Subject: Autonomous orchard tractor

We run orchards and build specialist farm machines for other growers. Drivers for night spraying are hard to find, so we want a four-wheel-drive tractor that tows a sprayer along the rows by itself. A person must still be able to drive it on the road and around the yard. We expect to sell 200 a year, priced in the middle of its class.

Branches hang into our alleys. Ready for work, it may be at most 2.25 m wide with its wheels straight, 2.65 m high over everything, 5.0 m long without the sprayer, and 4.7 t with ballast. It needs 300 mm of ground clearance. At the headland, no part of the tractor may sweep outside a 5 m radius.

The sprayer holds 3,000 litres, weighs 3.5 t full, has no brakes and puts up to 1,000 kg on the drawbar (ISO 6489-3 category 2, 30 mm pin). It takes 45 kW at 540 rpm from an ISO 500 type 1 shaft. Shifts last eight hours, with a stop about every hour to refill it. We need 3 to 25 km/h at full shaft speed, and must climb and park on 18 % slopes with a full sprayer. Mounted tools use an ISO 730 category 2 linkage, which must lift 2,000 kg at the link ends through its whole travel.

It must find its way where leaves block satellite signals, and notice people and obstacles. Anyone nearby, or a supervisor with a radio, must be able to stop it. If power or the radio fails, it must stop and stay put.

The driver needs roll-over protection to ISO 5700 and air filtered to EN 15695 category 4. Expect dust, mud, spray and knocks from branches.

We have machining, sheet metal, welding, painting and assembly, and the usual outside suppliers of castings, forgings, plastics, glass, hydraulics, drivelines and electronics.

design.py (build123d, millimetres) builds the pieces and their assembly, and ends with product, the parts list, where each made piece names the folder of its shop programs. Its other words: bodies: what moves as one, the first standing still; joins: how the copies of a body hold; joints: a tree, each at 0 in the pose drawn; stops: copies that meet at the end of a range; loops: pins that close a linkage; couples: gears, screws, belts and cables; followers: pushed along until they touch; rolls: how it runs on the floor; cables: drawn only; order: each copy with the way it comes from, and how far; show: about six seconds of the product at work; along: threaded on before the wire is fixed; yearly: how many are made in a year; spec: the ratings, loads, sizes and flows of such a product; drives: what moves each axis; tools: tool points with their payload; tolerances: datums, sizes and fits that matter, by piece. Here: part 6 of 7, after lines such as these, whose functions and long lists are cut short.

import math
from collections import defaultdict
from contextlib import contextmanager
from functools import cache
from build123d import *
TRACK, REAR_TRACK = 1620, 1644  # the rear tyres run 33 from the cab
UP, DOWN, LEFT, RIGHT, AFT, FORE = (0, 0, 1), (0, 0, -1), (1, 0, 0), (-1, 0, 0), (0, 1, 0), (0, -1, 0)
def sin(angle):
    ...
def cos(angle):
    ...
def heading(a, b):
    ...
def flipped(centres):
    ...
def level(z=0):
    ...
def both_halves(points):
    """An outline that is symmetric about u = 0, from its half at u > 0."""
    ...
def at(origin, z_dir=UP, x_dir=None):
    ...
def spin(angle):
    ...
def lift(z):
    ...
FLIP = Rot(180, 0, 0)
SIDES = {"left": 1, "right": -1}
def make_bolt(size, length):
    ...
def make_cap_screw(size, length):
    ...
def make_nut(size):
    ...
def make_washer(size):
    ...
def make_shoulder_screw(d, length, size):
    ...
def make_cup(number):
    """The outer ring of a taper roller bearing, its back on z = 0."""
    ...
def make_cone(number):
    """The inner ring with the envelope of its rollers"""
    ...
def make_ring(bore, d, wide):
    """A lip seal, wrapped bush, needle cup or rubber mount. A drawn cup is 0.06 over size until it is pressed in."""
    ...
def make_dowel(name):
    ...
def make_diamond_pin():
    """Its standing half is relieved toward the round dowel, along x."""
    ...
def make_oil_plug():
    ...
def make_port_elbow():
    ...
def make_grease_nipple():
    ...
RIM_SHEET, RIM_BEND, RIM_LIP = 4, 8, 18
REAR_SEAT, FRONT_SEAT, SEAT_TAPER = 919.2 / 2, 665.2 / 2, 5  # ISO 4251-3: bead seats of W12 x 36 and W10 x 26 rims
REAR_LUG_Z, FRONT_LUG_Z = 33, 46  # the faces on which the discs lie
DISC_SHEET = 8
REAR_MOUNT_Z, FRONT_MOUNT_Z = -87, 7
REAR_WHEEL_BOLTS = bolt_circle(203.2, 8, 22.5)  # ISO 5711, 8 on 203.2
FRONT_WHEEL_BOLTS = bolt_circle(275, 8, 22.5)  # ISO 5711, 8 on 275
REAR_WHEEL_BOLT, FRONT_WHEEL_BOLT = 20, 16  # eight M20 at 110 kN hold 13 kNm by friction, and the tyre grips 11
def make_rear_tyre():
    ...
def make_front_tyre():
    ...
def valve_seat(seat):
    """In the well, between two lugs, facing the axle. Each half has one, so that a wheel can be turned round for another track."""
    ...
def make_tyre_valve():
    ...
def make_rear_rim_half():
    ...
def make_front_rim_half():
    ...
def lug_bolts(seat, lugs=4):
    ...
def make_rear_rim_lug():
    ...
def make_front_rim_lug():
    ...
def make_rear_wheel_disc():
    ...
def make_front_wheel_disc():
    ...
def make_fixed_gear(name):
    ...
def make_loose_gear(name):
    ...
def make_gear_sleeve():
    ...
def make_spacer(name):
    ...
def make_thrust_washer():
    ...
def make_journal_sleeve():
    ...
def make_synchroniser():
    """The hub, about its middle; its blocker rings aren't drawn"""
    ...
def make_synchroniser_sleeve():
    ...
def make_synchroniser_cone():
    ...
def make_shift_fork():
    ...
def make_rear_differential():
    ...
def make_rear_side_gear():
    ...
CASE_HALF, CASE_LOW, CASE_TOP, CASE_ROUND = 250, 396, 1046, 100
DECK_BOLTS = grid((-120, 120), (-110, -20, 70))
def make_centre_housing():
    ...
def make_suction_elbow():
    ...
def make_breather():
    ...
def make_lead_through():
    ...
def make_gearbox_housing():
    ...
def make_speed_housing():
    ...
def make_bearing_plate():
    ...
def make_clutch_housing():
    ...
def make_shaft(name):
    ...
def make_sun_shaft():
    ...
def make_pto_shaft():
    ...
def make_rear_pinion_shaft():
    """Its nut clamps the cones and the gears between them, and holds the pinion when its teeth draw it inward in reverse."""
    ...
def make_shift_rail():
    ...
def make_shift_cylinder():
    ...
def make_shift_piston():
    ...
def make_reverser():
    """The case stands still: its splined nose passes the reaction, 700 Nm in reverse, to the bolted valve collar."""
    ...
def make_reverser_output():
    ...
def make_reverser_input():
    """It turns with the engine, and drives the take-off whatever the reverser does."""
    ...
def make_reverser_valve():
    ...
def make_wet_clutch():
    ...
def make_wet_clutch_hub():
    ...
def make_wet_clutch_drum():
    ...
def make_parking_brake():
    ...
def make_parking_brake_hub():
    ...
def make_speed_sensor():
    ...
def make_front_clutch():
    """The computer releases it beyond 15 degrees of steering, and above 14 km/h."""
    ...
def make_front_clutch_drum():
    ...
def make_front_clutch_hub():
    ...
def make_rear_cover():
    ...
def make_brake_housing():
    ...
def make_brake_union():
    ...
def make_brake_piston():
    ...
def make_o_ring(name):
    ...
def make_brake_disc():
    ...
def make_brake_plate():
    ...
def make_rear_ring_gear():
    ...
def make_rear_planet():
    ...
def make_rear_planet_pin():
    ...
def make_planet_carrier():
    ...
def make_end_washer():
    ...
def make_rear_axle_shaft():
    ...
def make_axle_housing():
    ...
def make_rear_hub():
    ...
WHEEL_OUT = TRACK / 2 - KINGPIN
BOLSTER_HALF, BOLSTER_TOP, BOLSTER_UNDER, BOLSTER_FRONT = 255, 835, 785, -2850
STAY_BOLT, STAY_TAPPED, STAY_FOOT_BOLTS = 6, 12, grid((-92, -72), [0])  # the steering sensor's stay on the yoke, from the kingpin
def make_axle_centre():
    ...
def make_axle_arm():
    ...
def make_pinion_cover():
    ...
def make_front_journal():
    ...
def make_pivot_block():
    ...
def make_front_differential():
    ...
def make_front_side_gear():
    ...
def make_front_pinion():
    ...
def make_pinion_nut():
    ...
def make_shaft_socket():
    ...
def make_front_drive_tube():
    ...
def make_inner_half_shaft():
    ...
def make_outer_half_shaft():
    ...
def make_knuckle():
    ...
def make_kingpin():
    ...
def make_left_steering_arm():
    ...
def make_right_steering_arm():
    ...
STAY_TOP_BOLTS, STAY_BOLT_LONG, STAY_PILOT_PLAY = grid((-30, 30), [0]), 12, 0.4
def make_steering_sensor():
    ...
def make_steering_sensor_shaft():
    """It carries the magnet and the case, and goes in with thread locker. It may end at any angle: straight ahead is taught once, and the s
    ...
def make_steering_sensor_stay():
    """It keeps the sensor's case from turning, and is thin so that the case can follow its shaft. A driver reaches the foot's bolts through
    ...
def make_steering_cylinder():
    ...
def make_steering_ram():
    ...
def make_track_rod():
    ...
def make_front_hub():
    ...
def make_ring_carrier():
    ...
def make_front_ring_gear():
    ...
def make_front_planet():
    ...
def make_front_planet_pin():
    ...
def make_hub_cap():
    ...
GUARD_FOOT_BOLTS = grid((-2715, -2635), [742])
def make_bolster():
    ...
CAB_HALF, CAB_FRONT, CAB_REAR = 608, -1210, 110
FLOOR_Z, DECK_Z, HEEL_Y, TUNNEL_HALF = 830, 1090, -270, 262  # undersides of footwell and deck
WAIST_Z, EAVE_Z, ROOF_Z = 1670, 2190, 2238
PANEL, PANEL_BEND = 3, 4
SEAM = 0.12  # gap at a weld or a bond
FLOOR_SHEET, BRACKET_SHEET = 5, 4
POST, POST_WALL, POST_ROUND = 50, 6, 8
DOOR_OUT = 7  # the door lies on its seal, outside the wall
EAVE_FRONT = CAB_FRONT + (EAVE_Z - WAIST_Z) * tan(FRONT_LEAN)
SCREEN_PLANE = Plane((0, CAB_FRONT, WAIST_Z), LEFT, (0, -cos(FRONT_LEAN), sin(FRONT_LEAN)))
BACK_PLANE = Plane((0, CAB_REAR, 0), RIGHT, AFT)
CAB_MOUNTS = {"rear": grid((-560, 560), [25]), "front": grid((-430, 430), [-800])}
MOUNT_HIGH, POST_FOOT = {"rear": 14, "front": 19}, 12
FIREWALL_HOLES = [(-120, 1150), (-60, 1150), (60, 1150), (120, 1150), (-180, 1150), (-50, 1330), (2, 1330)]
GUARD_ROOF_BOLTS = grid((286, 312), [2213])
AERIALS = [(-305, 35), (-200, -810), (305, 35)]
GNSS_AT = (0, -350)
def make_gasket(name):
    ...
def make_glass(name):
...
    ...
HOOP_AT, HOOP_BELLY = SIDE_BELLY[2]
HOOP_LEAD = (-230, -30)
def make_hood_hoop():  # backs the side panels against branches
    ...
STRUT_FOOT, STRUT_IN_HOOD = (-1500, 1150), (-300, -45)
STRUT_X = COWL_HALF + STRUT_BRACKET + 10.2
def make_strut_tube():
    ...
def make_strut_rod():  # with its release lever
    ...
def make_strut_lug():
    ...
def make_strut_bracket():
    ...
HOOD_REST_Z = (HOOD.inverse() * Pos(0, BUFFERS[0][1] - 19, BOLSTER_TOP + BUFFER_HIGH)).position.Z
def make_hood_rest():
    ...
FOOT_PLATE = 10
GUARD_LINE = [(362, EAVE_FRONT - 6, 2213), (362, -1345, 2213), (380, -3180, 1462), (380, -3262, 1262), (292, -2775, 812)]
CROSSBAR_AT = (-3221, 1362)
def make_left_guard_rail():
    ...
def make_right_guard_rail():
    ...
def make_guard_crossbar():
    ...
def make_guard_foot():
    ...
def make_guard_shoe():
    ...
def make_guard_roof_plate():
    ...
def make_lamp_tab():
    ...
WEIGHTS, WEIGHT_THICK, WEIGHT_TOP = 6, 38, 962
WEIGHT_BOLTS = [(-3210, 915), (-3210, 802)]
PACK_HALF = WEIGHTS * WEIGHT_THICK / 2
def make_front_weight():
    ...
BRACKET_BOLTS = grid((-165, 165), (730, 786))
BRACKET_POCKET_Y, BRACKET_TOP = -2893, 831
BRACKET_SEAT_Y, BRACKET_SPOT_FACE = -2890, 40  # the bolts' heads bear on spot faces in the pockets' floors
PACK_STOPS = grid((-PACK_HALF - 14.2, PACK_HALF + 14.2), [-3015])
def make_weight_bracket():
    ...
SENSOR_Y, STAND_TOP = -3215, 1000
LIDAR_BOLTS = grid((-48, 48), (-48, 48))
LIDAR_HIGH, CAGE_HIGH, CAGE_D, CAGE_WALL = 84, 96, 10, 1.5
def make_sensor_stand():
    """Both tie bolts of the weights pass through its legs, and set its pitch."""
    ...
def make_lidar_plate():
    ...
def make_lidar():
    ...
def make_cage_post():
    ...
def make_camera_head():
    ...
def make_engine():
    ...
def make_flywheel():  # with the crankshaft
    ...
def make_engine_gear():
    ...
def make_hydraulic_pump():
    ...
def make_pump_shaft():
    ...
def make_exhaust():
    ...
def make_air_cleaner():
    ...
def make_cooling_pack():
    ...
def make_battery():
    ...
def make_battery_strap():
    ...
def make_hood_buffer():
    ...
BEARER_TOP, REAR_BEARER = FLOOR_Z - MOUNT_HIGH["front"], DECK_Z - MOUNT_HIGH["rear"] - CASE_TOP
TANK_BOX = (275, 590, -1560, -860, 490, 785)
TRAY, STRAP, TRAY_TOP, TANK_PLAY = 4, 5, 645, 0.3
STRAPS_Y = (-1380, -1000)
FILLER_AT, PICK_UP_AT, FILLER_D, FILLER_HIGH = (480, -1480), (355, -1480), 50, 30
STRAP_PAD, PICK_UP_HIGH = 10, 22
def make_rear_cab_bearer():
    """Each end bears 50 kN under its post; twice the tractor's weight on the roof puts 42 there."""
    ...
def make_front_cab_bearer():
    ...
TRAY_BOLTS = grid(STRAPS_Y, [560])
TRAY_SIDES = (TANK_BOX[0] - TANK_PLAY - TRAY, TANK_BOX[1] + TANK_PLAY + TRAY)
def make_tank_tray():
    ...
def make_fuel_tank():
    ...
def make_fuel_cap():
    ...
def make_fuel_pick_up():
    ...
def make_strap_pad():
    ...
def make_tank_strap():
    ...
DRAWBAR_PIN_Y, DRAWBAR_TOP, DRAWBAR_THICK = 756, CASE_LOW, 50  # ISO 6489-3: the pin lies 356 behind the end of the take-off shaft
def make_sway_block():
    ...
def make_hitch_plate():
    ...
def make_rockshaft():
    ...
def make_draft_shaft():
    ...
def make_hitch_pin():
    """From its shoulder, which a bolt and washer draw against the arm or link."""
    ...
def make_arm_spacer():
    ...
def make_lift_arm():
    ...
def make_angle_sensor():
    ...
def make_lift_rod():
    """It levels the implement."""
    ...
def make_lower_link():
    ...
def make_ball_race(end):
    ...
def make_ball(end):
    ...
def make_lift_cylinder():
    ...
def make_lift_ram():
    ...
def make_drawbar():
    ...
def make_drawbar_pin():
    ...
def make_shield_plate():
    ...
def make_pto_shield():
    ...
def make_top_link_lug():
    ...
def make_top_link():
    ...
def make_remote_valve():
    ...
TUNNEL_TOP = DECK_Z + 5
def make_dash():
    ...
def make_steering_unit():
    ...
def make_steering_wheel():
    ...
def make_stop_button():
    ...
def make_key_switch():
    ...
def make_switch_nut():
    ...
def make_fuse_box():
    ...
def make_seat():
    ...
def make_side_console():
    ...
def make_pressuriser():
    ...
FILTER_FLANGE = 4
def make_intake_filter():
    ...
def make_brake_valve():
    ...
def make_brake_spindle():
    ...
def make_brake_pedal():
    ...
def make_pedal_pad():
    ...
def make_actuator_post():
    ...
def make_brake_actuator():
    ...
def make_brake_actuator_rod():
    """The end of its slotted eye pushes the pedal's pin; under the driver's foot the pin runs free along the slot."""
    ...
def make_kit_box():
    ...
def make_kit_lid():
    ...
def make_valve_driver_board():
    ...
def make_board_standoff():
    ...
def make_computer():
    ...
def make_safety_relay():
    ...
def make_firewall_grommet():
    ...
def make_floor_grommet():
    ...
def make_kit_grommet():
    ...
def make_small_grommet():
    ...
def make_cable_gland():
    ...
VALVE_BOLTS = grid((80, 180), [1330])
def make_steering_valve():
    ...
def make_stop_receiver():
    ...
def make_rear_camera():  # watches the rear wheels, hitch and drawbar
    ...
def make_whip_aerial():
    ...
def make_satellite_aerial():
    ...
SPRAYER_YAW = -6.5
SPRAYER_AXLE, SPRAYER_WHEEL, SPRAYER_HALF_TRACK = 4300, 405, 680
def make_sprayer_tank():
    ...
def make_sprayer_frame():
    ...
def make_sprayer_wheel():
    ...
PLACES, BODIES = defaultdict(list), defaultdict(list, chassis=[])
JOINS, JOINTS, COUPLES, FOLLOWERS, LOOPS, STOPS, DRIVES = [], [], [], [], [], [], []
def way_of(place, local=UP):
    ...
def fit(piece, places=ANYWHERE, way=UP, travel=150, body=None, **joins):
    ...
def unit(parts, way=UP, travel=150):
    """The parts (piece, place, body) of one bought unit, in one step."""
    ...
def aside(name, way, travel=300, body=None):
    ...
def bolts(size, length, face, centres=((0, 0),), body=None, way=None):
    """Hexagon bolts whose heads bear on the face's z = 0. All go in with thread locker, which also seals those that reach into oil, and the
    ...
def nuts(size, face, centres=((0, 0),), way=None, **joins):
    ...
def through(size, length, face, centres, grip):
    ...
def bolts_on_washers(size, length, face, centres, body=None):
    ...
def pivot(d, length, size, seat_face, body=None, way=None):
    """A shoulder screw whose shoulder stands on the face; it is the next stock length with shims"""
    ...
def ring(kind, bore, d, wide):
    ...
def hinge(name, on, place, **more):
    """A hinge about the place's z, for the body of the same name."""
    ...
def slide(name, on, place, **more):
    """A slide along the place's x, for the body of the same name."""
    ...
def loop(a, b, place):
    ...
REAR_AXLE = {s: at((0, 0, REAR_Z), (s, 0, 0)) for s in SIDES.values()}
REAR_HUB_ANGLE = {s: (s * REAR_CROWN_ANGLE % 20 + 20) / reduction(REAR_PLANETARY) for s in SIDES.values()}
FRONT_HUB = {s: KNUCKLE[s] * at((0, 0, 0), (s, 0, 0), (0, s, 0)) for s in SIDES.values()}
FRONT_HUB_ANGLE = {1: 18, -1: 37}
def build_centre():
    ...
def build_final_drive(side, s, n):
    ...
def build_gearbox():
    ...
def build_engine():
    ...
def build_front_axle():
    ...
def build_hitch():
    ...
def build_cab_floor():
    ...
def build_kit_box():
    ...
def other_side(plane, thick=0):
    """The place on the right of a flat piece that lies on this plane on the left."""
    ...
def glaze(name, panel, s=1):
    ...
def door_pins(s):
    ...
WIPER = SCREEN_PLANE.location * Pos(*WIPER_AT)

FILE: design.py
def build_cab_shell():
    def tube(name, s, way, **joins):
        start, end, flat = map(Vector, FRAME[name][:3])
        plane = Plane(start, flat, end - start)
        if s > 0:
            return fit(name, plane.location, way, **joins)
        return fit(f"Right {name.lower()}" if name in HANDED_TUBES else name, other_side(plane) * (Rot(0, 180, 0) if name in HANDED_TUBES else FLIP), way, **joins)

    front = fit("Cab front")
    for side, s in SIDES.items():
        with aside(f"{side} cab side", (s, 0, 0)):
            wall = fit(f"{side.capitalize()} cab wall")
            inward = (-s, 0, 0)
            front_post, rear_post = tube("Front post", s, inward, weld=[wall, front]), tube("Rear post", s, inward, weld=wall)
            fit("Post foot", lift(TUNNEL_TOP) if s > 0 else other_side(level(TUNNEL_TOP), POST_FOOT), inward, weld=rear_post)
            tube("Sill", s, inward, weld=[wall, front_post])
            pillar = tube("Rear pillar", s, inward, weld=[wall, rear_post])
            rail = tube("Roof rail", s, inward, weld=[wall, pillar])
            tube("Screen pillar", s, FORE, weld=[wall, front_post, rail])
    tube("Front header", 1, AFT, weld=["Screen pillar-1", "Right screen pillar-1"])
    tube("Header", 1, AFT, weld=["Rear pillar-1", "Rear pillar-2"])
    back = fit("Cab back", way=AFT, weld=["Rear post-1", "Rear post-2", "Rear pillar-1", "Rear pillar-2"])
    with aside("roof", UP, 150):
        roof = fit("Roof", weld=[back, front, "Left cab wall-1", "Right cab wall-1"])
        for side in ROOF_SIDES:
            fit("Drip rail", side.location, way_of(side.location))
            fit("Rivet", [side.location * Pos(*c, DRIP_RAIL) for c in ROOF_RIVETS], way_of(side.location), 20)
    fit("Sun visor", way=FORE, weld=roof)
    fit("Whip aerial", [Pos(*c, ROOF_Z) for c in AERIALS])
    fit("Satellite aerial", Pos(*GNSS_AT, ROOF_Z))
    nuts(12, lift(ROOF_Z - PANEL) * FLIP, flipped(AERIALS + [GNSS_AT]))
    cowl = fit("Cowl", way=FORE, weld=front)
    fit("Strut bracket", way=LEFT, weld=cowl)
    for side, s in SIDES.items():
        nuts(12, at((s * (COWL_HALF - PANEL), *HOOD_HINGE), (-s, 0, 0)), weld=cowl)
        fit("Hinge pin half", door_pins(s), (s, 0, 0), weld=f"{side.capitalize()} cab wall-1")
    for s in SIDES.values():
        glaze("Toe window", front, s)
    glaze("Windscreen", front)
    glaze("Rear window", back)
    fit("Wiper boss", WIPER, way_of(WIPER), 40, weld=front)
    wiper = unit([("Wiper motor", WIPER, "chassis"), ("Wiper spindle", WIPER, "wiper")], way_of(WIPER, DOWN), 70)
    nuts(16, WIPER)
    fit("Wiper arm", WIPER, way_of(WIPER), 40, "wiper", press=wiper[1])
    hinge("wiper", "chassis", WIPER * FLIP, range=[0, WIPER_SWEEP])
    DRIVES.append({"joint": "wiper", "by": wiper, "rated": 6, "peak": 20, "speed": 100})
    fit("Screen guard", way=FORE)
    through(6, 16, SCREEN_PLANE.location * lift(-PANEL) * FLIP, flipped(SCREEN_GUARD_BOLTS), 2 * PANEL)
    fit("Cable gland", [at((x, EAVE_FRONT, z), FORE) for x, z in LAMP_LEADS], FORE, 20)
    nuts(10, at((0, EAVE_FRONT + PANEL, 0), AFT), flipped(LAMP_LEADS), [(0, 150, 0), (0, 0, -1500)])
    firewall, rear = at((0, CAB_FRONT + PANEL, 0), FORE), BACK_PLANE.location
    fit("Firewall grommet", [firewall * Pos(*c) for c in FIREWALL_HOLES], FORE, 20, snap=front)
    fit("Small grommet", [rear * Pos(*c, -PANEL) for c in BACK_LEADS], AFT, 20, snap=back)
    fit("Stop button", [rear * Pos(*c) for c in OUTSIDE_STOPS], AFT, 50)
    fit("Switch nut", [rear * Pos(*c, -PANEL) * FLIP for c in OUTSIDE_STOPS], FORE, 50)
    fit("Rear camera", rear * Pos(*REAR_CAMERA_AT), AFT)
    nuts(12, rear * Pos(*REAR_CAMERA_AT, -PANEL) * FLIP)
    fit("Stop receiver", way=DOWN, travel=600)
    bolts(6, 12, rear, RECEIVER_BOLTS)
    fit("Pressuriser", way=DOWN, travel=600)
    fit("Intake filter", way=AFT)
    bolts(8, 20, rear * lift(FILTER_FLANGE), BLOWER_BOLTS)
    for piece, face, centres, way in (("Steering valve", firewall * FLIP, flipped(VALVE_BOLTS), FORE), ("Remote valve", rear * lift(-PANEL) * FLIP, flipped(COUPLER_BOLTS), AFT)):
        fit(piece, way=way, travel=600)
        bolts(8, 16, face, centres)
    fit("Amber lamp", at((-CAB_HALF, *AMBER_AT), RIGHT), RIGHT)
    nuts(12, at((PANEL - CAB_HALF, *AMBER_AT), LEFT), way=[(40, 0, 0), (100, -200, 0), (0, 0, -1000)])


def build_door(side, s):
    wall, body, out = f"{side.capitalize()} cab wall-1", f"{side} door", (s, 0, 0)
    pins = door_pins(s)
    seal = fit(f"{side.capitalize()} door seal", way=out, glue=wall)
    inside, latch = at((s * (CAB_HALF + DOOR_OUT - PANEL), *LATCH_AT), (-s, 0, 0)), f"{side} latch"
    with aside(body, [(0, 0, 130), (300 * s, 0, 0)], body=body):
        door = fit(f"{side.capitalize()} door")
        fit("Hinge socket half", pins, FORE, weld=door)
        glaze("Side window", door, s)
        glaze("Door light", door, s)
        case, lever = unit([("Latch case", inside, body), ("Latch lever", inside, latch)], way_of(inside), 100)
        bolts(6, 10, inside * lift(-PANEL) * FLIP, LATCH_BOLTS)
    hinge(body, "chassis", pins[0] * Rot(90 + 90 * s, 0, 0), range=[0, 90], after={latch: 90}, holds_by=[lever, wall], lifts_off=True)
    hinge(latch, body, at(inside.position, RIGHT), range=[0, 90], holds_by=[case, lever])
    STOPS.append({"joint": body, "at": 0, "between": [door, seal]})


def build_tank():
    tray = fit("Tank tray", way=LEFT, travel=400, weld="Front cab bearer-1")
    pads = [at((x, *hole), way) for x, way in zip(TRAY_SIDES, (RIGHT, LEFT)) for hole in TRAY_BOLTS]
    for place in pads:
        fit("Strap pad", place, DOWN, weld=tray)
    tank = fit("Fuel tank", travel=400)
    fit("Fuel cap", Pos(*FILLER_AT, TANK_BOX[5] + FILLER_HIGH), press=tank)  # both plugs are spread by their own screws
    fit("Fuel pick-up", Pos(*PICK_UP_AT, TANK_BOX[5]), travel=300, press=tank)
    fit("Tank strap", [Pos(0, y) for y in STRAPS_Y], travel=300)
    for place in pads:
        bolts(8, 16, place * lift(STRAP_PAD + STRAP))


def build_cab():
    fit("Rear cab bearer")
    bolts(16, 55, lift(CASE_TOP + REAR_BEARER), DECK_BOLTS)
    for end, z in (("rear", DECK_Z), ("front", FLOOR_Z)):
        fit(ring("Damper", 17, 60, MOUNT_HIGH[end]), [Pos(*c, z - MOUNT_HIGH[end]) for c in CAB_MOUNTS[end]])
    with aside("cab floor", UP, 500):
        build_cab_floor()
        build_kit_box()
    bolts(16, 55, lift(FLOOR_Z + 5), CAB_MOUNTS["front"])
    with aside("cab shell", UP, 1000):
        build_cab_shell()
    for x, y in CAB_MOUNTS["rear"]:
        bolts(16, 60, lift(TUNNEL_TOP + POST_FOOT), [(x, y)], way=[(0, 0, 450), (0, -850, 0), (x, 0, 0)])
    bolts(12, 70, lift(FLOOR_Z + FLOOR_SHEET + POST), both_halves(SILL_BOLTS))
    for side, s in SIDES.items():
        out = (s, 0, 0)
        nuts(12, lift(FLOOR_Z) * FLIP, [(s * x, -y) for x, y in SILL_BOLTS], [(0, 0, -20), (600 * s, 0, 0)])
        with aside(f"{side} fender", out):
            fender = fit(f"{side.capitalize()} fender")
            fit("Fender stay", [at((s * CAB_HALF, *c), (0, cos(a), sin(a)), out) for c, a in zip(FENDER_BOLTS, FENDER_STAYS)], (-s, 0, 0), 300, weld=fender)
        for y, z in FENDER_BOLTS:
            through(10, 20, at((s * (CAB_HALF + BRACKET_SHEET), y, z), out), [(0, 0)], BRACKET_SHEET + PANEL)


def build_hood():
    top = tuple((HOOD * Pos(0, *STRUT_IN_HOOD)).position)[1:]
    upper, lower = (at((STRUT_X, *eye), LEFT) * spin(heading(top, STRUT_FOOT)) for eye in (top, STRUT_FOOT))
    with aside("hood", UP, 900, "hood"):
        frame = fit("Hood frame", HOOD)
        below = way_of(HOOD, DOWN)
        rails = [fit("Hood rail", HOOD * at((s * HOOD_HALF, -20, -HOOD_FRAME), FORE, x_dir), below, weld=frame) for s, x_dir in ((1, RIGHT), (-1, DOWN))]
        fit("Hood hinge arm", [HOOD * Pos(x, 0) for x in (COWL_HALF + 0.3, -COWL_HALF - 6.3)], below, weld=frame)
        fit("Strut lug", HOOD * Pos(STRUT_X + 5.2, 0), below, weld=rails[0])
        hoop = fit("Hood hoop", HOOD, below, weld=frame)
        fit("Floor grommet", HOOD * at((HOOP_LEAD[0], -HOOP_AT, HOOP_LEAD[1]), AFT), way_of(HOOD, AFT), 20, snap=hoop)
        grille = fit("Grille", HOOD, below, weld=frame)
        rest = fit("Hood rest", HOOD * lift(HOOD_REST_Z), below, weld=grille)
        fit("Hood top", HOOD * lift(SEAM), way_of(HOOD), glue=frame)
        fit("Chin", HOOD, way_of(HOOD, FORE), glue=grille)
        for (side, s), rail in zip(SIDES.items(), rails):
            fit(f"{side.capitalize()} hood side", HOOD * at((s * HOOD_HALF, 0, 0), (s, 0, 0), (0, s, 0)), (s, 0, 0), glue=[rail, hoop])
            for k, lamp in enumerate(("corner lamp", "headlamp")):
                place = HOOD * grille_flat(k, s).location
                fit(f"{side.capitalize()} {lamp}", place, way_of(place), glue=grille)
        fit("Badge", HOOD, way_of(HOOD, FORE), glue=grille)
        strut = unit([("Strut tube", upper, "strut tube"), ("Strut rod", lower, "strut rod")], RIGHT)
        pivot(10, 10.4, 8, upper * lift(5.2) * FLIP, way=[(-40, 0, 0), (0, 0, -700)])
    pivot(10, 20.4, 8, lower * lift(-10.2))
    for s in SIDES.values():
        pivot(16, 6.6, 12, at((s * COWL_HALF, *HOOD_HINGE), (s, 0, 0)))
    hinge("hood", "chassis", at((0, *HOOD_HINGE), RIGHT), range=[0, HOOD_OPEN], holds_by=strut)
    hinge("strut rod", "chassis", lower)
    slide("strut tube", "strut rod", upper)
    loop("strut tube", "hood", upper)
    STOPS.append({"joint": "hood", "at": 0, "between": [rest, "Hood buffer-1"]})
    STOPS.append({"joint": "hood", "at": HOOD_OPEN, "between": strut})


def build_guard():
    with aside("limb guard", FORE, 900):
        bar = fit("Guard crossbar", at((0, *CROSSBAR_AT), Vector(GUARD_LINE[2]) - Vector(GUARD_LINE[3])))
        for side, s in SIDES.items():
            start, *_, knee, end = (Vector(s * x, y, z) for x, y, z in GUARD_LINE)
            rail = fit(f"{side.capitalize()} guard rail", way=(s, 0, 0), weld=bar)
            fit("Guard roof plate", at(start + Vector(0, 3 - 3 * s, 0), (0, s, 0), (s, 0, 0)), AFT, weld=rail)
            leg = (end - knee).normalized()
            shoe = fit("Guard shoe", at(end, leg, Vector(LEFT) - leg * leg.X), tuple(leg), weld=rail)
            fit("Guard foot", Pos(BOLSTER_HALF if s > 0 else -BOLSTER_HALF - FOOT_PLATE, 0), (-s, 0, 0), weld=shoe)
            fit("Lamp tab", Pos(s * LAMP_AT[0], LAMP_AT[1], LAMP_AT[2] + LAMP_STIRRUP) * spin(90 - 90 * s), DOWN, weld=rail)
    bolts(10, 20, at((0, EAVE_FRONT - 6, 0), FORE), both_halves(GUARD_ROOF_BOLTS))
    for s in SIDES.values():
        nuts(10, at((0, EAVE_FRONT + PANEL, 0), AFT), [(s * x, -z) for x, z in GUARD_ROOF_BOLTS], [(0, 20, 0), (-150 * s, 0, 0), (0, 300, -350), (1000 * s, 0, 0)])
        bolts(20, 40, at((s * (BOLSTER_HALF + FOOT_PLATE), 0, 0), (s, 0, 0)), [(y, s * z) for y, z in GUARD_FOOT_BOLTS])
        lamp = Pos(s * LAMP_AT[0], *LAMP_AT[1:])
        fit("Work lamp", lamp, FORE)
        bolts(8, 16, lamp * lift(LAMP_STIRRUP + 6))


SENSOR = Pos(0, SENSOR_Y, STAND_TOP)


def build_weights():
    fit("Weight bracket", way=FORE)
    bolts(20, 80, at((0, BRACKET_SEAT_Y, 0), FORE), BRACKET_BOLTS)
    for k in range(WEIGHTS):
        fit("Front weight", Pos((k + 0.5) * WEIGHT_THICK - PACK_HALF, 0), LEFT, 400)
    bolts(16, 20, lift(BRACKET_TOP), PACK_STOPS)
    with aside("sensor head", UP):
        stand = fit("Sensor stand")
        fit("Lidar plate", SENSOR, weld=stand)
        fit("Lidar", SENSOR)
        fit("Cage post", [SENSOR * Pos(*c, 12) for c in LIDAR_BOLTS])
        fit("Camera head", SENSOR * lift(12 + CAGE_HIGH))
        bolts(6, 120, SENSOR * lift(-4) * FLIP, LIDAR_BOLTS)
    half = PACK_HALF + BRACKET_SHEET
    for centre in WEIGHT_BOLTS:
        through(16, 260, at((-half, *centre), RIGHT), [(0, 0)], 2 * half)


def build_wheel(end, side, place, seat_radius, lug_z, mount_z, centres, bolt):
    out, body = way_of(place), f"{side} {end.lower()} wheel"
    with aside(body, out, 450, body):
        inner = fit(f"{end} rim half", place * FLIP * lift(RIM_SHEET))
        outer = fit(f"{end} rim half", place * lift(RIM_SHEET), out, weld=inner)
        fit(f"{end} rim lug", [place * lift(lug_z) * spin(90 * k) for k in range(4)], out, weld=outer)
        for half, face in ((inner, place * FLIP), (outer, place)):
            stem = face * lift(RIM_SHEET) * valve_seat(seat_radius).location
            fit("Tyre valve", stem, way_of(stem, DOWN), 40, snap=half)
        fit(f"{end} wheel disc", place, out, 300)
        bolts_on_washers(16, 30, place * lift(lug_z + DISC_SHEET), lug_bolts(seat_radius))
        fit(f"{end} tyre", place if side == "left" else place * FLIP, out, 450, press=[inner, outer])  # levered over the flange, and held by its air
    bolts_on_washers(*bolt, place * lift(mount_z + DISC_SHEET), centres, body)

def build():
    build_centre()
    for n, (side, s) in enumerate(SIDES.items(), 1):
        build_final_drive(side, s, n)
    build_gearbox()
    build_tank()
    build_engine()
    build_front_axle()
    build_hitch()
    build_cab()
    build_hood()
    build_weights()
    build_guard()
    for side, s in SIDES.items():
        build_door(side, s)
        build_wheel("Rear", side, REAR_AXLE[s] * spin(REAR_HUB_ANGLE[s]) * lift(REAR_TRACK / 2), REAR_SEAT, REAR_LUG_Z, REAR_MOUNT_Z, REAR_WHEEL_BOLTS, (REAR_WHEEL_BOLT, 35))
        build_wheel("Front", side, FRONT_HUB[s] * spin(FRONT_HUB_ANGLE[s]) * lift(WHEEL_OUT), FRONT_SEAT, FRONT_LUG_Z, FRONT_MOUNT_Z, FRONT_WHEEL_BOLTS, (FRONT_WHEEL_BOLT, 45))
    # In the gear drawn, 115 : 1, 2200 rpm give 5.4 km/h. The tyres' grip limits the torque, which is that of the whole axle: each wheel takes half.
    DRIVES.append({"joint": "left rear wheel", "by": ["Engine-1", "Flywheel-1"], "rated": 12000, "peak": 16000, "speed": 114, "brake": True})
    towed = Pos(0, DRAWBAR_PIN_Y) * spin(SPRAYER_YAW)
    wheels = [("Sprayer wheel", towed * at((s * SPRAYER_HALF_TRACK, SPRAYER_AXLE, SPRAYER_WHEEL), (s, 0, 0)), f"{side} sprayer wheel") for side, s in SIDES.items()]
    unit([("Sprayer frame", towed, "sprayer"), ("Sprayer tank", towed, "sprayer"), *wheels], AFT, 500)
    fit("Drawbar pin", towed * lift(DRAWBAR_TOP + 22), [(0, 0, 130), (0, 500, 0), (0, 0, 1200)], body="sprayer")  # its linch pin is left out
    hinge("sprayer", "chassis", towed * lift(DRAWBAR_TOP), range=[-84, 98], holds_by="load")  # it trails freely
    for _, place, body in wheels:
        hinge(body, "sprayer", place)


build()

if __name__ == "__main__":
    assembly = Compound(children=[
        *[place * make_centre_housing() for place in PLACES["Centre housing"]],  # Centre housing
        *[place * make_suction_elbow() for place in PLACES["Suction elbow"]],  # Suction elbow
        *[place * make_port_elbow() for place in PLACES["Port elbow"]],  # Port elbow
        *[place * make_breather() for place in PLACES["Breather"]],  # Breather
        *[place * make_lead_through() for place in PLACES["Lead-through"]],  # Lead-through
        *[place * make_oil_plug() for place in PLACES["Oil plug"]],  # Oil plug
        *[place * make_bolt(12, 35) for place in PLACES["Bolt M12x35"]],  # Bolt M12x35
        *[place * make_dowel("Housing dowel") for place in PLACES["Housing dowel"]],  # Housing dowel
        *[place * make_diamond_pin() for place in PLACES["Diamond pin"]],  # Diamond pin
        *[place * make_cup(30208) for place in PLACES["Bearing 30208 cup"]],  # Bearing 30208 cup
        *[place * make_cone(30208) for place in PLACES["Bearing 30208 cone"]],  # Bearing 30208 cone
        *[place * make_shaft("Countershaft") for place in PLACES["Countershaft"]],  # Countershaft
        *[place * make_cup(30206) for place in PLACES["Bearing 30206 cup"]],  # Bearing 30206 cup
        *[place * make_cone(30206) for place in PLACES["Bearing 30206 cone"]],  # Bearing 30206 cone
        *[place * make_shaft("Drop shaft") for place in PLACES["Drop shaft"]],  # Drop shaft
        *[place * make_spacer("Short spacer") for place in PLACES["Short spacer"]],  # Short spacer
        *[place * make_fixed_gear("Fixed gear 50T") for place in PLACES["Fixed gear 50T"]],  # Fixed gear 50T
        *[place * make_wet_clutch() for place in PLACES["Wet clutch"]],  # Wet clutch
        *[place * make_wet_clutch_hub() for place in PLACES["Wet clutch hub"]],  # Wet clutch hub
        *[place * make_wet_clutch_drum() for place in PLACES["Wet clutch drum"]],  # Wet clutch drum
        *[place * make_bolt(10, 25) for place in PLACES["Bolt M10x25"]],  # Bolt M10x25
        *[place * make_shaft("PTO core shaft") for place in PLACES["PTO core shaft"]],  # PTO core shaft
        *[place * make_shaft("PTO drive shaft") for place in PLACES["PTO drive shaft"]],  # PTO drive shaft
        *[place * make_fixed_gear("Fixed gear 18T") for place in PLACES["Fixed gear 18T"]],  # Fixed gear 18T
        *[place * make_pto_shaft() for place in PLACES["PTO shaft"]],  # PTO shaft
        *[place * make_spacer("PTO spacer") for place in PLACES["PTO spacer"]],  # PTO spacer
        *[place * make_fixed_gear("Fixed gear 73T") for place in PLACES["Fixed gear 73T"]],  # Fixed gear 73T
        *[place * make_rear_cover() for place in PLACES["Rear cover"]],  # Rear cover
        *[place * make_bolt(16, 130) for place in PLACES["Bolt M16x130"]],  # Bolt M16x130
        *[place * make_ring(40, 62, 7) for place in PLACES["Seal 40x62x7"]],  # Seal 40x62x7
        *[place * make_rear_differential() for place in PLACES["Rear differential"]],  # Rear differential
        *[place * make_rear_side_gear() for place in PLACES["Rear side gear"]],  # Rear side gear
        *[place * make_rear_pinion_shaft() for place in PLACES["Rear pinion shaft"]],  # Rear pinion shaft
        *[place * make_cup(30211) for place in PLACES["Bearing 30211 cup"]],  # Bearing 30211 cup
        *[place * make_cone(30211) for place in PLACES["Bearing 30211 cone"]],  # Bearing 30211 cone
        *[place * make_brake_housing() for place in PLACES["Brake housing"]],  # Brake housing
        *[place * make_ring(40.04, 44, 20) for place in PLACES["Bush 40x44x20"]],  # Bush 40x44x20
        *[place * make_brake_union() for place in PLACES["Brake union"]],  # Brake union
        *[place * make_dowel("Short dowel") for place in PLACES["Short dowel"]],  # Short dowel
        *[place * make_brake_piston() for place in PLACES["Brake piston"]],  # Brake piston
        *[place * make_o_ring("O-ring 209") for place in PLACES["O-ring 209"]],  # O-ring 209
        *[place * make_o_ring("O-ring 253") for place in PLACES["O-ring 253"]],  # O-ring 253
        *[place * make_sun_shaft() for place in PLACES["Sun shaft"]],  # Sun shaft
        *[place * make_brake_disc() for place in PLACES["Brake disc"]],  # Brake disc
        *[place * make_brake_plate() for place in PLACES["Brake plate"]],  # Brake plate
        *[place * make_rear_ring_gear() for place in PLACES["Rear ring gear"]],  # Rear ring gear
        *[place * make_axle_housing() for place in PLACES["Axle housing"]],  # Axle housing
        *[place * make_cup(30216) for place in PLACES["Bearing 30216 cup"]],  # Bearing 30216 cup
        *[place * make_cone(30216) for place in PLACES["Bearing 30216 cone"]],  # Bearing 30216 cone
        *[place * make_rear_axle_shaft() for place in PLACES["Rear axle shaft"]],  # Rear axle shaft
        *[place * make_ring(100, 140, 12) for place in PLACES["Seal 100x140x12"]],  # Seal 100x140x12
        *[place * make_rear_hub() for place in PLACES["Rear hub"]],  # Rear hub
        *[place * make_planet_carrier() for place in PLACES["Planet carrier"]],  # Planet carrier
        *[place * make_end_washer() for place in PLACES["End washer"]],  # End washer
        *[place * make_bolt(20, 40) for place in PLACES["Bolt M20x40"]],  # Bolt M20x40
        *[place * make_rear_planet_pin() for place in PLACES["Rear planet pin"]],  # Rear planet pin
        *[place * make_rear_planet() for place in PLACES["Rear planet"]],  # Rear planet
        *[place * make_ring(35.09, 42.06, 40) for place in PLACES["Needle cup 35x42x40"]],  # Needle cup 35x42x40
        *[place * make_bolt(12, 120) for place in PLACES["Bolt M12x120"]],  # Bolt M12x120
        *[place * make_fixed_gear("Fixed gear 40T") for place in PLACES["Fixed gear 40T"]],  # Fixed gear 40T
        *[place * make_spacer("End spacer") for place in PLACES["End spacer"]],  # End spacer
        *[place * make_thrust_washer() for place in PLACES["Thrust washer"]],  # Thrust washer
        *[place * make_fixed_gear("Fixed gear 20T") for place in PLACES["Fixed gear 20T"]],  # Fixed gear 20T
        *[place * make_gear_sleeve() for place in PLACES["Gear sleeve"]],  # Gear sleeve
        *[place * make_loose_gear("Loose gear 40T") for place in PLACES["Loose gear 40T"]],  # Loose gear 40T
        *[place * make_synchroniser_cone() for place in PLACES["Synchroniser cone"]],  # Synchroniser cone
        *[place * make_spacer("Gear spacer") for place in PLACES["Gear spacer"]],  # Gear spacer
        *[place * make_synchroniser() for place in PLACES["Synchroniser"]],  # Synchroniser
        *[place * make_synchroniser_sleeve() for place in PLACES["Synchroniser sleeve"]],  # Synchroniser sleeve
        *[place * make_shift_fork() for place in PLACES["Shift fork"]],  # Shift fork
        *[place * make_fixed_gear("Fixed gear 25T") for place in PLACES["Fixed gear 25T"]],  # Fixed gear 25T
        *[place * make_loose_gear("Loose gear 35T") for place in PLACES["Loose gear 35T"]],  # Loose gear 35T
        *[place * make_fixed_gear("Fixed gear 30T") for place in PLACES["Fixed gear 30T"]],  # Fixed gear 30T
        *[place * make_loose_gear("Loose gear 30T") for place in PLACES["Loose gear 30T"]],  # Loose gear 30T
        *[place * make_fixed_gear("Fixed gear 35T") for place in PLACES["Fixed gear 35T"]],  # Fixed gear 35T
        *[place * make_loose_gear("Loose gear 25T") for place in PLACES["Loose gear 25T"]],  # Loose gear 25T
        *[place * make_shift_rail() for place in PLACES["Shift rail"]],  # Shift rail
        *[place * make_bolt(5, 30) for place in PLACES["Bolt M5x30"]],  # Bolt M5x30
        *[place * make_journal_sleeve() for place in PLACES["Journal sleeve"]],  # Journal sleeve
        *[place * make_gearbox_housing() for place in PLACES["Gearbox housing"]],  # Gearbox housing
        *[place * make_bolt(16, 45) for place in PLACES["Bolt M16x45"]],  # Bolt M16x45
        *[place * make_ring(60.04, 72.03, 25) for place in PLACES["Needle bearing 60x72x25"]],  # Needle bearing 60x72x25
        *[place * make_cup(30209) for place in PLACES["Bearing 30209 cup"]],  # Bearing 30209 cup
        *[place * make_cone(30209) for place in PLACES["Bearing 30209 cone"]],  # Bearing 30209 cone
        *[place * make_shaft("Input shaft") for place in PLACES["Input shaft"]],  # Input shaft
        *[place * make_spacer("Long spacer") for place in PLACES["Long spacer"]],  # Long spacer
        *[place * make_fixed_gear("Fixed gear 29T") for place in PLACES["Fixed gear 29T"]],  # Fixed gear 29T
        *[place * make_loose_gear("Loose gear 31T") for place in PLACES["Loose gear 31T"]],  # Loose gear 31T
        *[place * make_fixed_gear("Fixed gear 26T") for place in PLACES["Fixed gear 26T"]],  # Fixed gear 26T
        *[place * make_loose_gear("Loose gear 34T") for place in PLACES["Loose gear 34T"]],  # Loose gear 34T
        *[place * make_fixed_gear("Fixed gear 23T") for place in PLACES["Fixed gear 23T"]],  # Fixed gear 23T
        *[place * make_loose_gear("Loose gear 37T") for place in PLACES["Loose gear 37T"]],  # Loose gear 37T
        *[place * make_speed_housing() for place in PLACES["Speed housing"]],  # Speed housing
        *[place * make_bearing_plate() for place in PLACES["Bearing plate"]],  # Bearing plate
        *[place * make_bolt(12, 270) for place in PLACES["Bolt M12x270"]],  # Bolt M12x270
        *[place * make_bolt(12, 260) for place in PLACES["Bolt M12x260"]],  # Bolt M12x260
        *[place * make_ring(45, 62, 7) for place in PLACES["Seal 45x62x7"]],  # Seal 45x62x7
        *[place * make_shift_cylinder() for place in PLACES["Shift cylinder"]],  # Shift cylinder
        *[place * make_shift_piston() for place in PLACES["Shift piston"]],  # Shift piston
        *[place * make_reverser_valve() for place in PLACES["Reverser valve"]],  # Reverser valve
        *[place * make_clutch_housing() for place in PLACES["Clutch housing"]],  # Clutch housing
        *[place * make_bolt(16, 55) for place in PLACES["Bolt M16x55"]],  # Bolt M16x55
        *[place * make_reverser() for place in PLACES["Reverser"]],  # Reverser
        *[place * make_reverser_input() for place in PLACES["Reverser input"]],  # Reverser input
        *[place * make_reverser_output() for place in PLACES["Reverser output"]],  # Reverser output
        *[place * make_shaft("Clutch shaft") for place in PLACES["Clutch shaft"]],  # Clutch shaft
        *[place * make_front_cab_bearer() for place in PLACES["Front cab bearer"]],  # Front cab bearer
        *[place * make_nut(16) for place in PLACES["Nut M16"]],  # Nut M16
        *[place * make_parking_brake() for place in PLACES["Parking brake"]],  # Parking brake
        *[place * make_parking_brake_hub() for place in PLACES["Parking brake hub"]],  # Parking brake hub
        *[place * make_front_clutch() for place in PLACES["Front clutch"]],  # Front clutch
        *[place * make_front_clutch_drum() for place in PLACES["Front clutch drum"]],  # Front clutch drum
        *[place * make_front_clutch_hub() for place in PLACES["Front clutch hub"]],  # Front clutch hub
        *[place * make_bolt(12, 110) for place in PLACES["Bolt M12x110"]],  # Bolt M12x110
        *[place * make_speed_sensor() for place in PLACES["Speed sensor"]],  # Speed sensor
        *[place * make_tank_tray() for place in PLACES["Tank tray"]],  # Tank tray
        *[place * make_strap_pad() for place in PLACES["Strap pad"]],  # Strap pad
        *[place * make_fuel_tank() for place in PLACES["Fuel tank"]],  # Fuel tank
        *[place * make_fuel_cap() for place in PLACES["Fuel cap"]],  # Fuel cap
        *[place * make_fuel_pick_up() for place in PLACES["Fuel pick-up"]],  # Fuel pick-up
        *[place * make_tank_strap() for place in PLACES["Tank strap"]],  # Tank strap
        *[place * make_bolt(8, 16) for place in PLACES["Bolt M8x16"]],  # Bolt M8x16
        *[place * make_engine() for place in PLACES["Engine"]],  # Engine
        *[place * make_flywheel() for place in PLACES["Flywheel"]],  # Flywheel
        *[place * make_engine_gear() for place in PLACES["Engine gear"]],  # Engine gear
        *[place * make_bolt(10, 35) for place in PLACES["Bolt M10x35"]],  # Bolt M10x35
        *[place * make_bolster() for place in PLACES["Bolster"]],  # Bolster
        *[place * make_bolt(20, 90) for place in PLACES["Bolt M20x90"]],  # Bolt M20x90
        *[place * make_hydraulic_pump() for place in PLACES["Hydraulic pump"]],  # Hydraulic pump
        *[place * make_pump_shaft() for place in PLACES["Pump shaft"]],  # Pump shaft
        *[place * make_exhaust() for place in PLACES["Exhaust"]],  # Exhaust
        *[place * make_air_cleaner() for place in PLACES["Air cleaner"]],  # Air cleaner
        *[place * make_cooling_pack() for place in PLACES["Cooling pack"]],  # Cooling pack
        *[place * make_battery() for place in PLACES["Battery"]],  # Battery
        *[place * make_battery_strap() for place in PLACES["Battery strap"]],  # Battery strap
        *[place * make_bolt(10, 20) for place in PLACES["Bolt M10x20"]],  # Bolt M10x20
        *[place * make_hood_buffer() for place in PLACES["Hood buffer"]],  # Hood buffer
        *[place * make_front_drive_tube() for place in PLACES["Front drive tube"]],  # Front drive tube
        *[place * make_shaft_socket() for place in PLACES["Shaft socket"]],  # Shaft socket
        *[place * make_axle_centre() for place in PLACES["Axle centre"]],  # Axle centre
        *[place * make_front_differential() for place in PLACES["Front differential"]],  # Front differential
        *[place * make_front_side_gear() for place in PLACES["Front side gear"]],  # Front side gear
        *[place * make_axle_arm() for place in PLACES["Axle arm"]],  # Axle arm
        *[place * make_bolt(12, 40) for place in PLACES["Bolt M12x40"]],  # Bolt M12x40
        *[place * make_pinion_cover() for place in PLACES["Pinion cover"]],  # Pinion cover
        *[place * make_front_pinion() for place in PLACES["Front pinion"]],  # Front pinion
        *[place * make_pinion_nut() for place in PLACES["Pinion nut"]],  # Pinion nut
        *[place * make_ring(30, 80, 10) for place in PLACES["Seal 30x80x10"]],  # Seal 30x80x10
        *[place * make_front_journal() for place in PLACES["Front journal"]],  # Front journal
        *[place * make_bolt(10, 30) for place in PLACES["Bolt M10x30"]],  # Bolt M10x30
        *[place * make_dowel("Cylinder dowel") for place in PLACES["Cylinder dowel"]],  # Cylinder dowel
        *[place * make_steering_cylinder() for place in PLACES["Steering cylinder"]],  # Steering cylinder
        *[place * make_steering_ram() for place in PLACES["Steering ram"]],  # Steering ram
        *[place * make_bolt(16, 35) for place in PLACES["Bolt M16x35"]],  # Bolt M16x35
        *[place * make_ring(30, 47, 7) for place in PLACES["Seal 30x47x7"]],  # Seal 30x47x7
        *[place * make_inner_half_shaft() for place in PLACES["Inner half shaft"]],  # Inner half shaft
        *[place * make_outer_half_shaft() for place in PLACES["Outer half shaft"]],  # Outer half shaft
        *[place * make_ring(42, 62, 7) for place in PLACES["Seal 42x62x7"]],  # Seal 42x62x7
        *[place * make_grease_nipple() for place in PLACES["Grease nipple"]],  # Grease nipple
        *[place * make_knuckle() for place in PLACES["Knuckle"]],  # Knuckle
        *[place * make_bolt(16, 80) for place in PLACES["Bolt M16x80"]],  # Bolt M16x80
        *[place * make_ring(60.04, 65, 25) for place in PLACES["Bush 60x65x25"]],  # Bush 60x65x25
        *[place * make_ring(60, 80, 8) for place in PLACES["Seal 60x80x8"]],  # Seal 60x80x8
        *[place * make_front_hub() for place in PLACES["Front hub"]],  # Front hub
        *[place * make_ring_carrier() for place in PLACES["Ring carrier"]],  # Ring carrier
        *[place * make_cap_screw(10, 30) for place in PLACES["Cap screw M10x30"]],  # Cap screw M10x30
        *[place * make_front_ring_gear() for place in PLACES["Front ring gear"]],  # Front ring gear
        *[place * make_kingpin() for place in PLACES["Kingpin"]],  # Kingpin
        *[place * make_dowel("Long dowel") for place in PLACES["Long dowel"]],  # Long dowel
        *[place * make_left_steering_arm() for place in PLACES["Left steering arm"]],  # Left steering arm
        *[place * make_bolt(12, 55) for place in PLACES["Bolt M12x55"]],  # Bolt M12x55
        *[place * make_steering_sensor() for place in PLACES["Steering sensor"]],  # Steering sensor
        *[place * make_steering_sensor_shaft() for place in PLACES["Steering sensor shaft"]],  # Steering sensor shaft
        *[place * make_steering_sensor_stay() for place in PLACES["Steering sensor stay"]],  # Steering sensor stay
        *[place * make_bolt(STAY_BOLT, STAY_BOLT_LONG) for place in PLACES["Stay bolt, thread lock"]],  # Stay bolt, thread lock
        *[place * make_hub_cap() for place in PLACES["Hub cap"]],  # Hub cap
        *[place * make_front_planet_pin() for place in PLACES["Front planet pin"]],  # Front planet pin
        *[place * make_front_planet() for place in PLACES["Front planet"]],  # Front planet
        *[place * make_ring(35.09, 42.06, 32) for place in PLACES["Needle cup 35x42x32"]],  # Needle cup 35x42x32
        *[place * make_bolt(8, 30) for place in PLACES["Bolt M8x30"]],  # Bolt M8x30
        *[place * make_track_rod() for place in PLACES["Track rod"]],  # Track rod
        *[place * make_ring(25, 28, 20) for place in PLACES["Dry bush 25x28x20"]],  # Dry bush 25x28x20
        *[place * make_shoulder_screw(25, 20.4, 20) for place in PLACES["Shoulder screw 25x20"]],  # Shoulder screw 25x20
        *[place * make_right_steering_arm() for place in PLACES["Right steering arm"]],  # Right steering arm
        *[place * make_pivot_block() for place in PLACES["Pivot block"]],  # Pivot block
        *[place * make_ring(100.04, 105, 50) for place in PLACES["Bush 100x105x50"]],  # Bush 100x105x50
        *[place * make_bolt(20, 80) for place in PLACES["Bolt M20x80"]],  # Bolt M20x80
        *[place * make_drawbar() for place in PLACES["Drawbar"]],  # Drawbar
        *[place * make_shield_plate() for place in PLACES["Shield plate"]],  # Shield plate
        *[place * make_pto_shield() for place in PLACES["PTO shield"]],  # PTO shield
        *[place * make_top_link_lug() for place in PLACES["Top link lug"]],  # Top link lug
        *[place * make_top_link() for place in PLACES["Top link"]],  # Top link
        *[place * make_shoulder_screw(25, 65, 20) for place in PLACES["Shoulder screw 25x65"]],  # Shoulder screw 25x65
        *[place * make_nut(20) for place in PLACES["Nut M20"]],  # Nut M20
        *[place * make_hitch_plate() for place in PLACES["Hitch plate"]],  # Hitch plate
        *[place * make_sway_block() for place in PLACES["Sway block"]],  # Sway block
        *[place * make_bolt(20, 50) for place in PLACES["Bolt M20x50"]],  # Bolt M20x50
        *[place * make_draft_shaft() for place in PLACES["Draft shaft"]],  # Draft shaft
        *[place * make_rockshaft() for place in PLACES["Rockshaft"]],  # Rockshaft
        *[place * make_arm_spacer() for place in PLACES["Arm spacer"]],  # Arm spacer
        *[place * make_lift_arm() for place in PLACES["Lift arm"]],  # Lift arm
        *[place * make_angle_sensor() for place in PLACES["Angle sensor"]],  # Angle sensor
        *[place * make_lower_link() for place in PLACES["Lower link"]],  # Lower link
        *[place * make_ball_race("Pivot") for place in PLACES["Pivot ball race"]],  # Pivot ball race
        *[place * make_ball("Pivot") for place in PLACES["Pivot ball"]],  # Pivot ball
        *[place * make_ball_race("Hitch") for place in PLACES["Hitch ball race"]],  # Hitch ball race
        *[place * make_ball("Hitch") for place in PLACES["Hitch ball"]],  # Hitch ball
        *[place * make_lift_rod() for place in PLACES["Lift rod"]],  # Lift rod
        *[place * make_hitch_pin() for place in PLACES["Hitch pin"]],  # Hitch pin
        *[place * make_lift_cylinder() for place in PLACES["Lift cylinder"]],  # Lift cylinder
        *[place * make_lift_ram() for place in PLACES["Lift ram"]],  # Lift ram
        *[place * make_rear_cab_bearer() for place in PLACES["Rear cab bearer"]],  # Rear cab bearer
        *[place * make_ring(17, 60, 14) for place in PLACES["Damper 17x60x14"]],  # Damper 17x60x14
        *[place * make_ring(17, 60, 19) for place in PLACES["Damper 17x60x19"]],  # Damper 17x60x19
        *[place * make_cab_floor() for place in PLACES["Cab floor"]],  # Cab floor
        *[place * make_cab_deck() for place in PLACES["Cab deck"]],  # Cab deck
        *[place * make_dash() for place in PLACES["Dash"]],  # Dash
        *[place * make_floor_grommet() for place in PLACES["Floor grommet"]],  # Floor grommet
        *[place * make_fuse_box() for place in PLACES["Fuse box"]],  # Fuse box
        *[place * make_bolt(6, 16) for place in PLACES["Bolt M6x16"]],  # Bolt M6x16
        *[place * make_actuator_post() for place in PLACES["Actuator post"]],  # Actuator post
        *[place * make_steering_unit() for place in PLACES["Steering unit"]],  # Steering unit
        *[place * make_steering_wheel() for place in PLACES["Steering wheel"]],  # Steering wheel
        *[place * make_bolt(8, 20) for place in PLACES["Bolt M8x20"]],  # Bolt M8x20
        *[place * make_nut(8) for place in PLACES["Nut M8"]],  # Nut M8
        *[place * make_stop_button() for place in PLACES["Stop button"]],  # Stop button
        *[place * make_switch_nut() for place in PLACES["Switch nut"]],  # Switch nut
        *[place * make_key_switch() for place in PLACES["Key switch"]],  # Key switch
        *[place * make_brake_valve() for place in PLACES["Brake valve"]],  # Brake valve
        *[place * make_brake_spindle() for place in PLACES["Brake spindle"]],  # Brake spindle
        *[place * make_brake_pedal() for place in PLACES["Brake pedal"]],  # Brake pedal
        *[place * make_pedal_pad() for place in PLACES["Pedal pad"]],  # Pedal pad
        *[place * make_nut(12) for place in PLACES["Nut M12"]],  # Nut M12
        *[place * make_brake_actuator() for place in PLACES["Brake actuator"]],  # Brake actuator
        *[place * make_brake_actuator_rod() for place in PLACES["Brake actuator rod"]],  # Brake actuator rod
        *[place * make_shoulder_screw(10, 20.4, 8) for place in PLACES["Shoulder screw 10x20"]],  # Shoulder screw 10x20
        *[place * make_seat() for place in PLACES["Seat"]],  # Seat
        *[place * make_nut(10) for place in PLACES["Nut M10"]],  # Nut M10
        *[place * make_side_console() for place in PLACES["Side console"]],  # Side console
        *[place * make_ring(6, 20, 15) for place in PLACES["Damper 6x20x15"]],  # Damper 6x20x15
        *[place * make_kit_box() for place in PLACES["Kit box"]],  # Kit box
        *[place * make_kit_grommet() for place in PLACES["Kit grommet"]],  # Kit grommet
        *[place * make_board_standoff() for place in PLACES["Board standoff"]],  # Board standoff
        *[place * make_cap_screw(3, 6) for place in PLACES["Cap screw M3x6"]],  # Cap screw M3x6
        *[place * make_valve_driver_board() for place in PLACES["Valve driver board"]],  # Valve driver board
        *[place * make_computer() for place in PLACES["Computer"]],  # Computer
        *[place * make_bolt(4, 10) for place in PLACES["Bolt M4x10"]],  # Bolt M4x10
        *[place * make_safety_relay() for place in PLACES["Safety relay"]],  # Safety relay
        *[place * make_bolt(6, 30) for place in PLACES["Bolt M6x30"]],  # Bolt M6x30
        *[place * make_nut(6) for place in PLACES["Nut M6"]],  # Nut M6
        *[place * make_kit_lid() for place in PLACES["Kit lid"]],  # Kit lid
        *[place * make_nut(4) for place in PLACES["Nut M4"]],  # Nut M4
        *[place * make_cab_front() for place in PLACES["Cab front"]],  # Cab front
        *[place * make_left_cab_wall() for place in PLACES["Left cab wall"]],  # Left cab wall
        *[place * make_frame_tube("Front post") for place in PLACES["Front post"]],  # Front post
        *[place * make_frame_tube("Rear post") for place in PLACES["Rear post"]],  # Rear post
        *[place * make_post_foot() for place in PLACES["Post foot"]],  # Post foot
        *[place * make_frame_tube("Sill") for place in PLACES["Sill"]],  # Sill
        *[place * make_frame_tube("Rear pillar") for place in PLACES["Rear pillar"]],  # Rear pillar
        *[place * make_frame_tube("Roof rail") for place in PLACES["Roof rail"]],  # Roof rail
        *[place * make_frame_tube("Screen pillar") for place in PLACES["Screen pillar"]],  # Screen pillar
        *[place * make_right_cab_wall() for place in PLACES["Right cab wall"]],  # Right cab wall
        *[place * make_right_frame_tube("Roof rail") for place in PLACES["Right roof rail"]],  # Right roof rail
        *[place * make_right_frame_tube("Screen pillar") for place in PLACES["Right screen pillar"]],  # Right screen pillar
        *[place * make_frame_tube("Front header") for place in PLACES["Front header"]],  # Front header
        *[place * make_frame_tube("Header") for place in PLACES["Header"]],  # Header
        *[place * make_cab_back() for place in PLACES["Cab back"]],  # Cab back
        *[place * make_roof() for place in PLACES["Roof"]],  # Roof
        *[place * make_drip_rail() for place in PLACES["Drip rail"]],  # Drip rail
        *[place * make_rivet() for place in PLACES["Rivet"]],  # Rivet
        *[place * make_sun_visor() for place in PLACES["Sun visor"]],  # Sun visor
        *[place * make_whip_aerial() for place in PLACES["Whip aerial"]],  # Whip aerial
        *[place * make_satellite_aerial() for place in PLACES["Satellite aerial"]],  # Satellite aerial
        *[place * make_cowl() for place in PLACES["Cowl"]],  # Cowl
        *[place * make_strut_bracket() for place in PLACES["Strut bracket"]],  # Strut bracket
        *[place * make_hinge_pin_half() for place in PLACES["Hinge pin half"]],  # Hinge pin half
        *[place * make_glass("Toe window") for place in PLACES["Toe window glass"]],  # Toe window glass
        *[place * make_gasket("Toe window") for place in PLACES["Toe window gasket"]],  # Toe window gasket
        *[place * make_glass("Windscreen") for place in PLACES["Windscreen glass"]],  # Windscreen glass
        *[place * make_gasket("Windscreen") for place in PLACES["Windscreen gasket"]],  # Windscreen gasket
        *[place * make_glass("Rear window") for place in PLACES["Rear window glass"]],  # Rear window glass
        *[place * make_gasket("Rear window") for place in PLACES["Rear window gasket"]],  # Rear window gasket
        *[place * make_wiper_boss() for place in PLACES["Wiper boss"]],  # Wiper boss
        *[place * make_wiper_motor() for place in PLACES["Wiper motor"]],  # Wiper motor
        *[place * make_wiper_spindle() for place in PLACES["Wiper spindle"]],  # Wiper spindle
        *[place * make_wiper_arm() for place in PLACES["Wiper arm"]],  # Wiper arm
        *[place * make_screen_guard() for place in PLACES["Screen guard"]],  # Screen guard
        *[place * make_cable_gland() for place in PLACES["Cable gland"]],  # Cable gland
        *[place * make_firewall_grommet() for place in PLACES["Firewall grommet"]],  # Firewall grommet
        *[place * make_small_grommet() for place in PLACES["Small grommet"]],  # Small grommet
        *[place * make_rear_camera() for place in PLACES["Rear camera"]],  # Rear camera
        *[place * make_stop_receiver() for place in PLACES["Stop receiver"]],  # Stop receiver
        *[place * make_bolt(6, 12) for place in PLACES["Bolt M6x12"]],  # Bolt M6x12
        *[place * make_pressuriser() for place in PLACES["Pressuriser"]],  # Pressuriser
        *[place * make_intake_filter() for place in PLACES["Intake filter"]],  # Intake filter
        *[place * make_steering_valve() for place in PLACES["Steering valve"]],  # Steering valve
        *[place * make_remote_valve() for place in PLACES["Remote valve"]],  # Remote valve
        *[place * make_amber_lamp() for place in PLACES["Amber lamp"]],  # Amber lamp
        *[place * make_bolt(16, 60) for place in PLACES["Bolt M16x60"]],  # Bolt M16x60
        *[place * make_bolt(12, 70) for place in PLACES["Bolt M12x70"]],  # Bolt M12x70
        *[place * make_left_fender() for place in PLACES["Left fender"]],  # Left fender
        *[place * make_fender_stay() for place in PLACES["Fender stay"]],  # Fender stay
        *[place * make_right_fender() for place in PLACES["Right fender"]],  # Right fender
        *[place * make_hood_frame() for place in PLACES["Hood frame"]],  # Hood frame
        *[place * make_hood_rail() for place in PLACES["Hood rail"]],  # Hood rail
        *[place * make_hood_hinge_arm() for place in PLACES["Hood hinge arm"]],  # Hood hinge arm
        *[place * make_strut_lug() for place in PLACES["Strut lug"]],  # Strut lug
        *[place * make_hood_hoop() for place in PLACES["Hood hoop"]],  # Hood hoop
        *[place * make_grille() for place in PLACES["Grille"]],  # Grille
        *[place * make_hood_rest() for place in PLACES["Hood rest"]],  # Hood rest
        *[place * make_hood_top() for place in PLACES["Hood top"]],  # Hood top
        *[place * make_chin() for place in PLACES["Chin"]],  # Chin
        *[place * make_left_hood_side() for place in PLACES["Left hood side"]],  # Left hood side
        *[place * make_left_corner_lamp() for place in PLACES["Left corner lamp"]],  # Left corner lamp
        *[place * make_left_headlamp() for place in PLACES["Left headlamp"]],  # Left headlamp
        *[place * make_right_hood_side() for place in PLACES["Right hood side"]],  # Right hood side
        *[place * make_right_corner_lamp() for place in PLACES["Right corner lamp"]],  # Right corner lamp
        *[place * make_right_headlamp() for place in PLACES["Right headlamp"]],  # Right headlamp
        *[place * make_badge() for place in PLACES["Badge"]],  # Badge
        *[place * make_strut_tube() for place in PLACES["Strut tube"]],  # Strut tube
        *[place * make_strut_rod() for place in PLACES["Strut rod"]],  # Strut rod
        *[place * make_shoulder_screw(10, 10.4, 8) for place in PLACES["Shoulder screw 10x10"]],  # Shoulder screw 10x10
        *[place * make_shoulder_screw(16, 6.6, 12) for place in PLACES["Shoulder screw 16x7"]],  # Shoulder screw 16x7
        *[place * make_weight_bracket() for place in PLACES["Weight bracket"]],  # Weight bracket
        *[place * make_front_weight() for place in PLACES["Front weight"]],  # Front weight
        *[place * make_bolt(16, 20) for place in PLACES["Bolt M16x20"]],  # Bolt M16x20
        *[place * make_sensor_stand() for place in PLACES["Sensor stand"]],  # Sensor stand
        *[place * make_lidar_plate() for place in PLACES["Lidar plate"]],  # Lidar plate
        *[place * make_lidar() for place in PLACES["Lidar"]],  # Lidar
        *[place * make_cage_post() for place in PLACES["Cage post"]],  # Cage post
        *[place * make_camera_head() for place in PLACES["Camera head"]],  # Camera head
        *[place * make_bolt(6, 120) for place in PLACES["Bolt M6x120"]],  # Bolt M6x120
        *[place * make_bolt(16, 260) for place in PLACES["Bolt M16x260"]],  # Bolt M16x260
        *[place * make_guard_crossbar() for place in PLACES["Guard crossbar"]],  # Guard crossbar
        *[place * make_left_guard_rail() for place in PLACES["Left guard rail"]],  # Left guard rail
        *[place * make_guard_roof_plate() for place in PLACES["Guard roof plate"]],  # Guard roof plate
        *[place * make_guard_shoe() for place in PLACES["Guard shoe"]],  # Guard shoe
        *[place * make_guard_foot() for place in PLACES["Guard foot"]],  # Guard foot
        *[place * make_lamp_tab() for place in PLACES["Lamp tab"]],  # Lamp tab
        *[place * make_right_guard_rail() for place in PLACES["Right guard rail"]],  # Right guard rail
        *[place * make_work_lamp() for place in PLACES["Work lamp"]],  # Work lamp
        *[place * make_left_door_seal() for place in PLACES["Left door seal"]],  # Left door seal
        *[place * make_left_door() for place in PLACES["Left door"]],  # Left door
        *[place * make_hinge_socket_half() for place in PLACES["Hinge socket half"]],  # Hinge socket half
        *[place * make_glass("Side window") for place in PLACES["Side window glass"]],  # Side window glass
        *[place * make_gasket("Side window") for place in PLACES["Side window gasket"]],  # Side window gasket
        *[place * make_glass("Door light") for place in PLACES["Door light glass"]],  # Door light glass

        *[place * make_gasket("Door light") for place in PLACES["Door light gasket"]],  # Door light gasket
        *[place * make_latch_case() for place in PLACES["Latch case"]],  # Latch case
        *[place * make_latch_lever() for place in PLACES["Latch lever"]],  # Latch lever
        *[place * make_bolt(6, 10) for place in PLACES["Bolt M6x10"]],  # Bolt M6x10
        *[place * make_rear_rim_half() for place in PLACES["Rear rim half"]],  # Rear rim half
        *[place * make_rear_rim_lug() for place in PLACES["Rear rim lug"]],  # Rear rim lug
        *[place * make_tyre_valve() for place in PLACES["Tyre valve"]],  # Tyre valve
        *[place * make_rear_wheel_disc() for place in PLACES["Rear wheel disc"]],  # Rear wheel disc
        *[place * make_washer(16) for place in PLACES["Washer M16"]],  # Washer M16
        *[place * make_bolt(16, 30) for place in PLACES["Bolt M16x30"]],  # Bolt M16x30
        *[place * make_rear_tyre() for place in PLACES["Rear tyre"]],  # Rear tyre
        *[place * make_washer(20) for place in PLACES["Washer M20"]],  # Washer M20
        *[place * make_bolt(20, 35) for place in PLACES["Bolt M20x35"]],  # Bolt M20x35
        *[place * make_front_rim_half() for place in PLACES["Front rim half"]],  # Front rim half
        *[place * make_front_rim_lug() for place in PLACES["Front rim lug"]],  # Front rim lug
        *[place * make_front_wheel_disc() for place in PLACES["Front wheel disc"]],  # Front wheel disc
        *[place * make_front_tyre() for place in PLACES["Front tyre"]],  # Front tyre
        *[place * make_right_door_seal() for place in PLACES["Right door seal"]],  # Right door seal
        *[place * make_right_door() for place in PLACES["Right door"]],  # Right door
        *[place * make_sprayer_frame() for place in PLACES["Sprayer frame"]],  # Sprayer frame
        *[place * make_sprayer_tank() for place in PLACES["Sprayer tank"]],  # Sprayer tank
        *[place * make_sprayer_wheel() for place in PLACES["Sprayer wheel"]],  # Sprayer wheel
        *[place * make_drawbar_pin() for place in PLACES["Drawbar pin"]],  # Drawbar pin
    ])
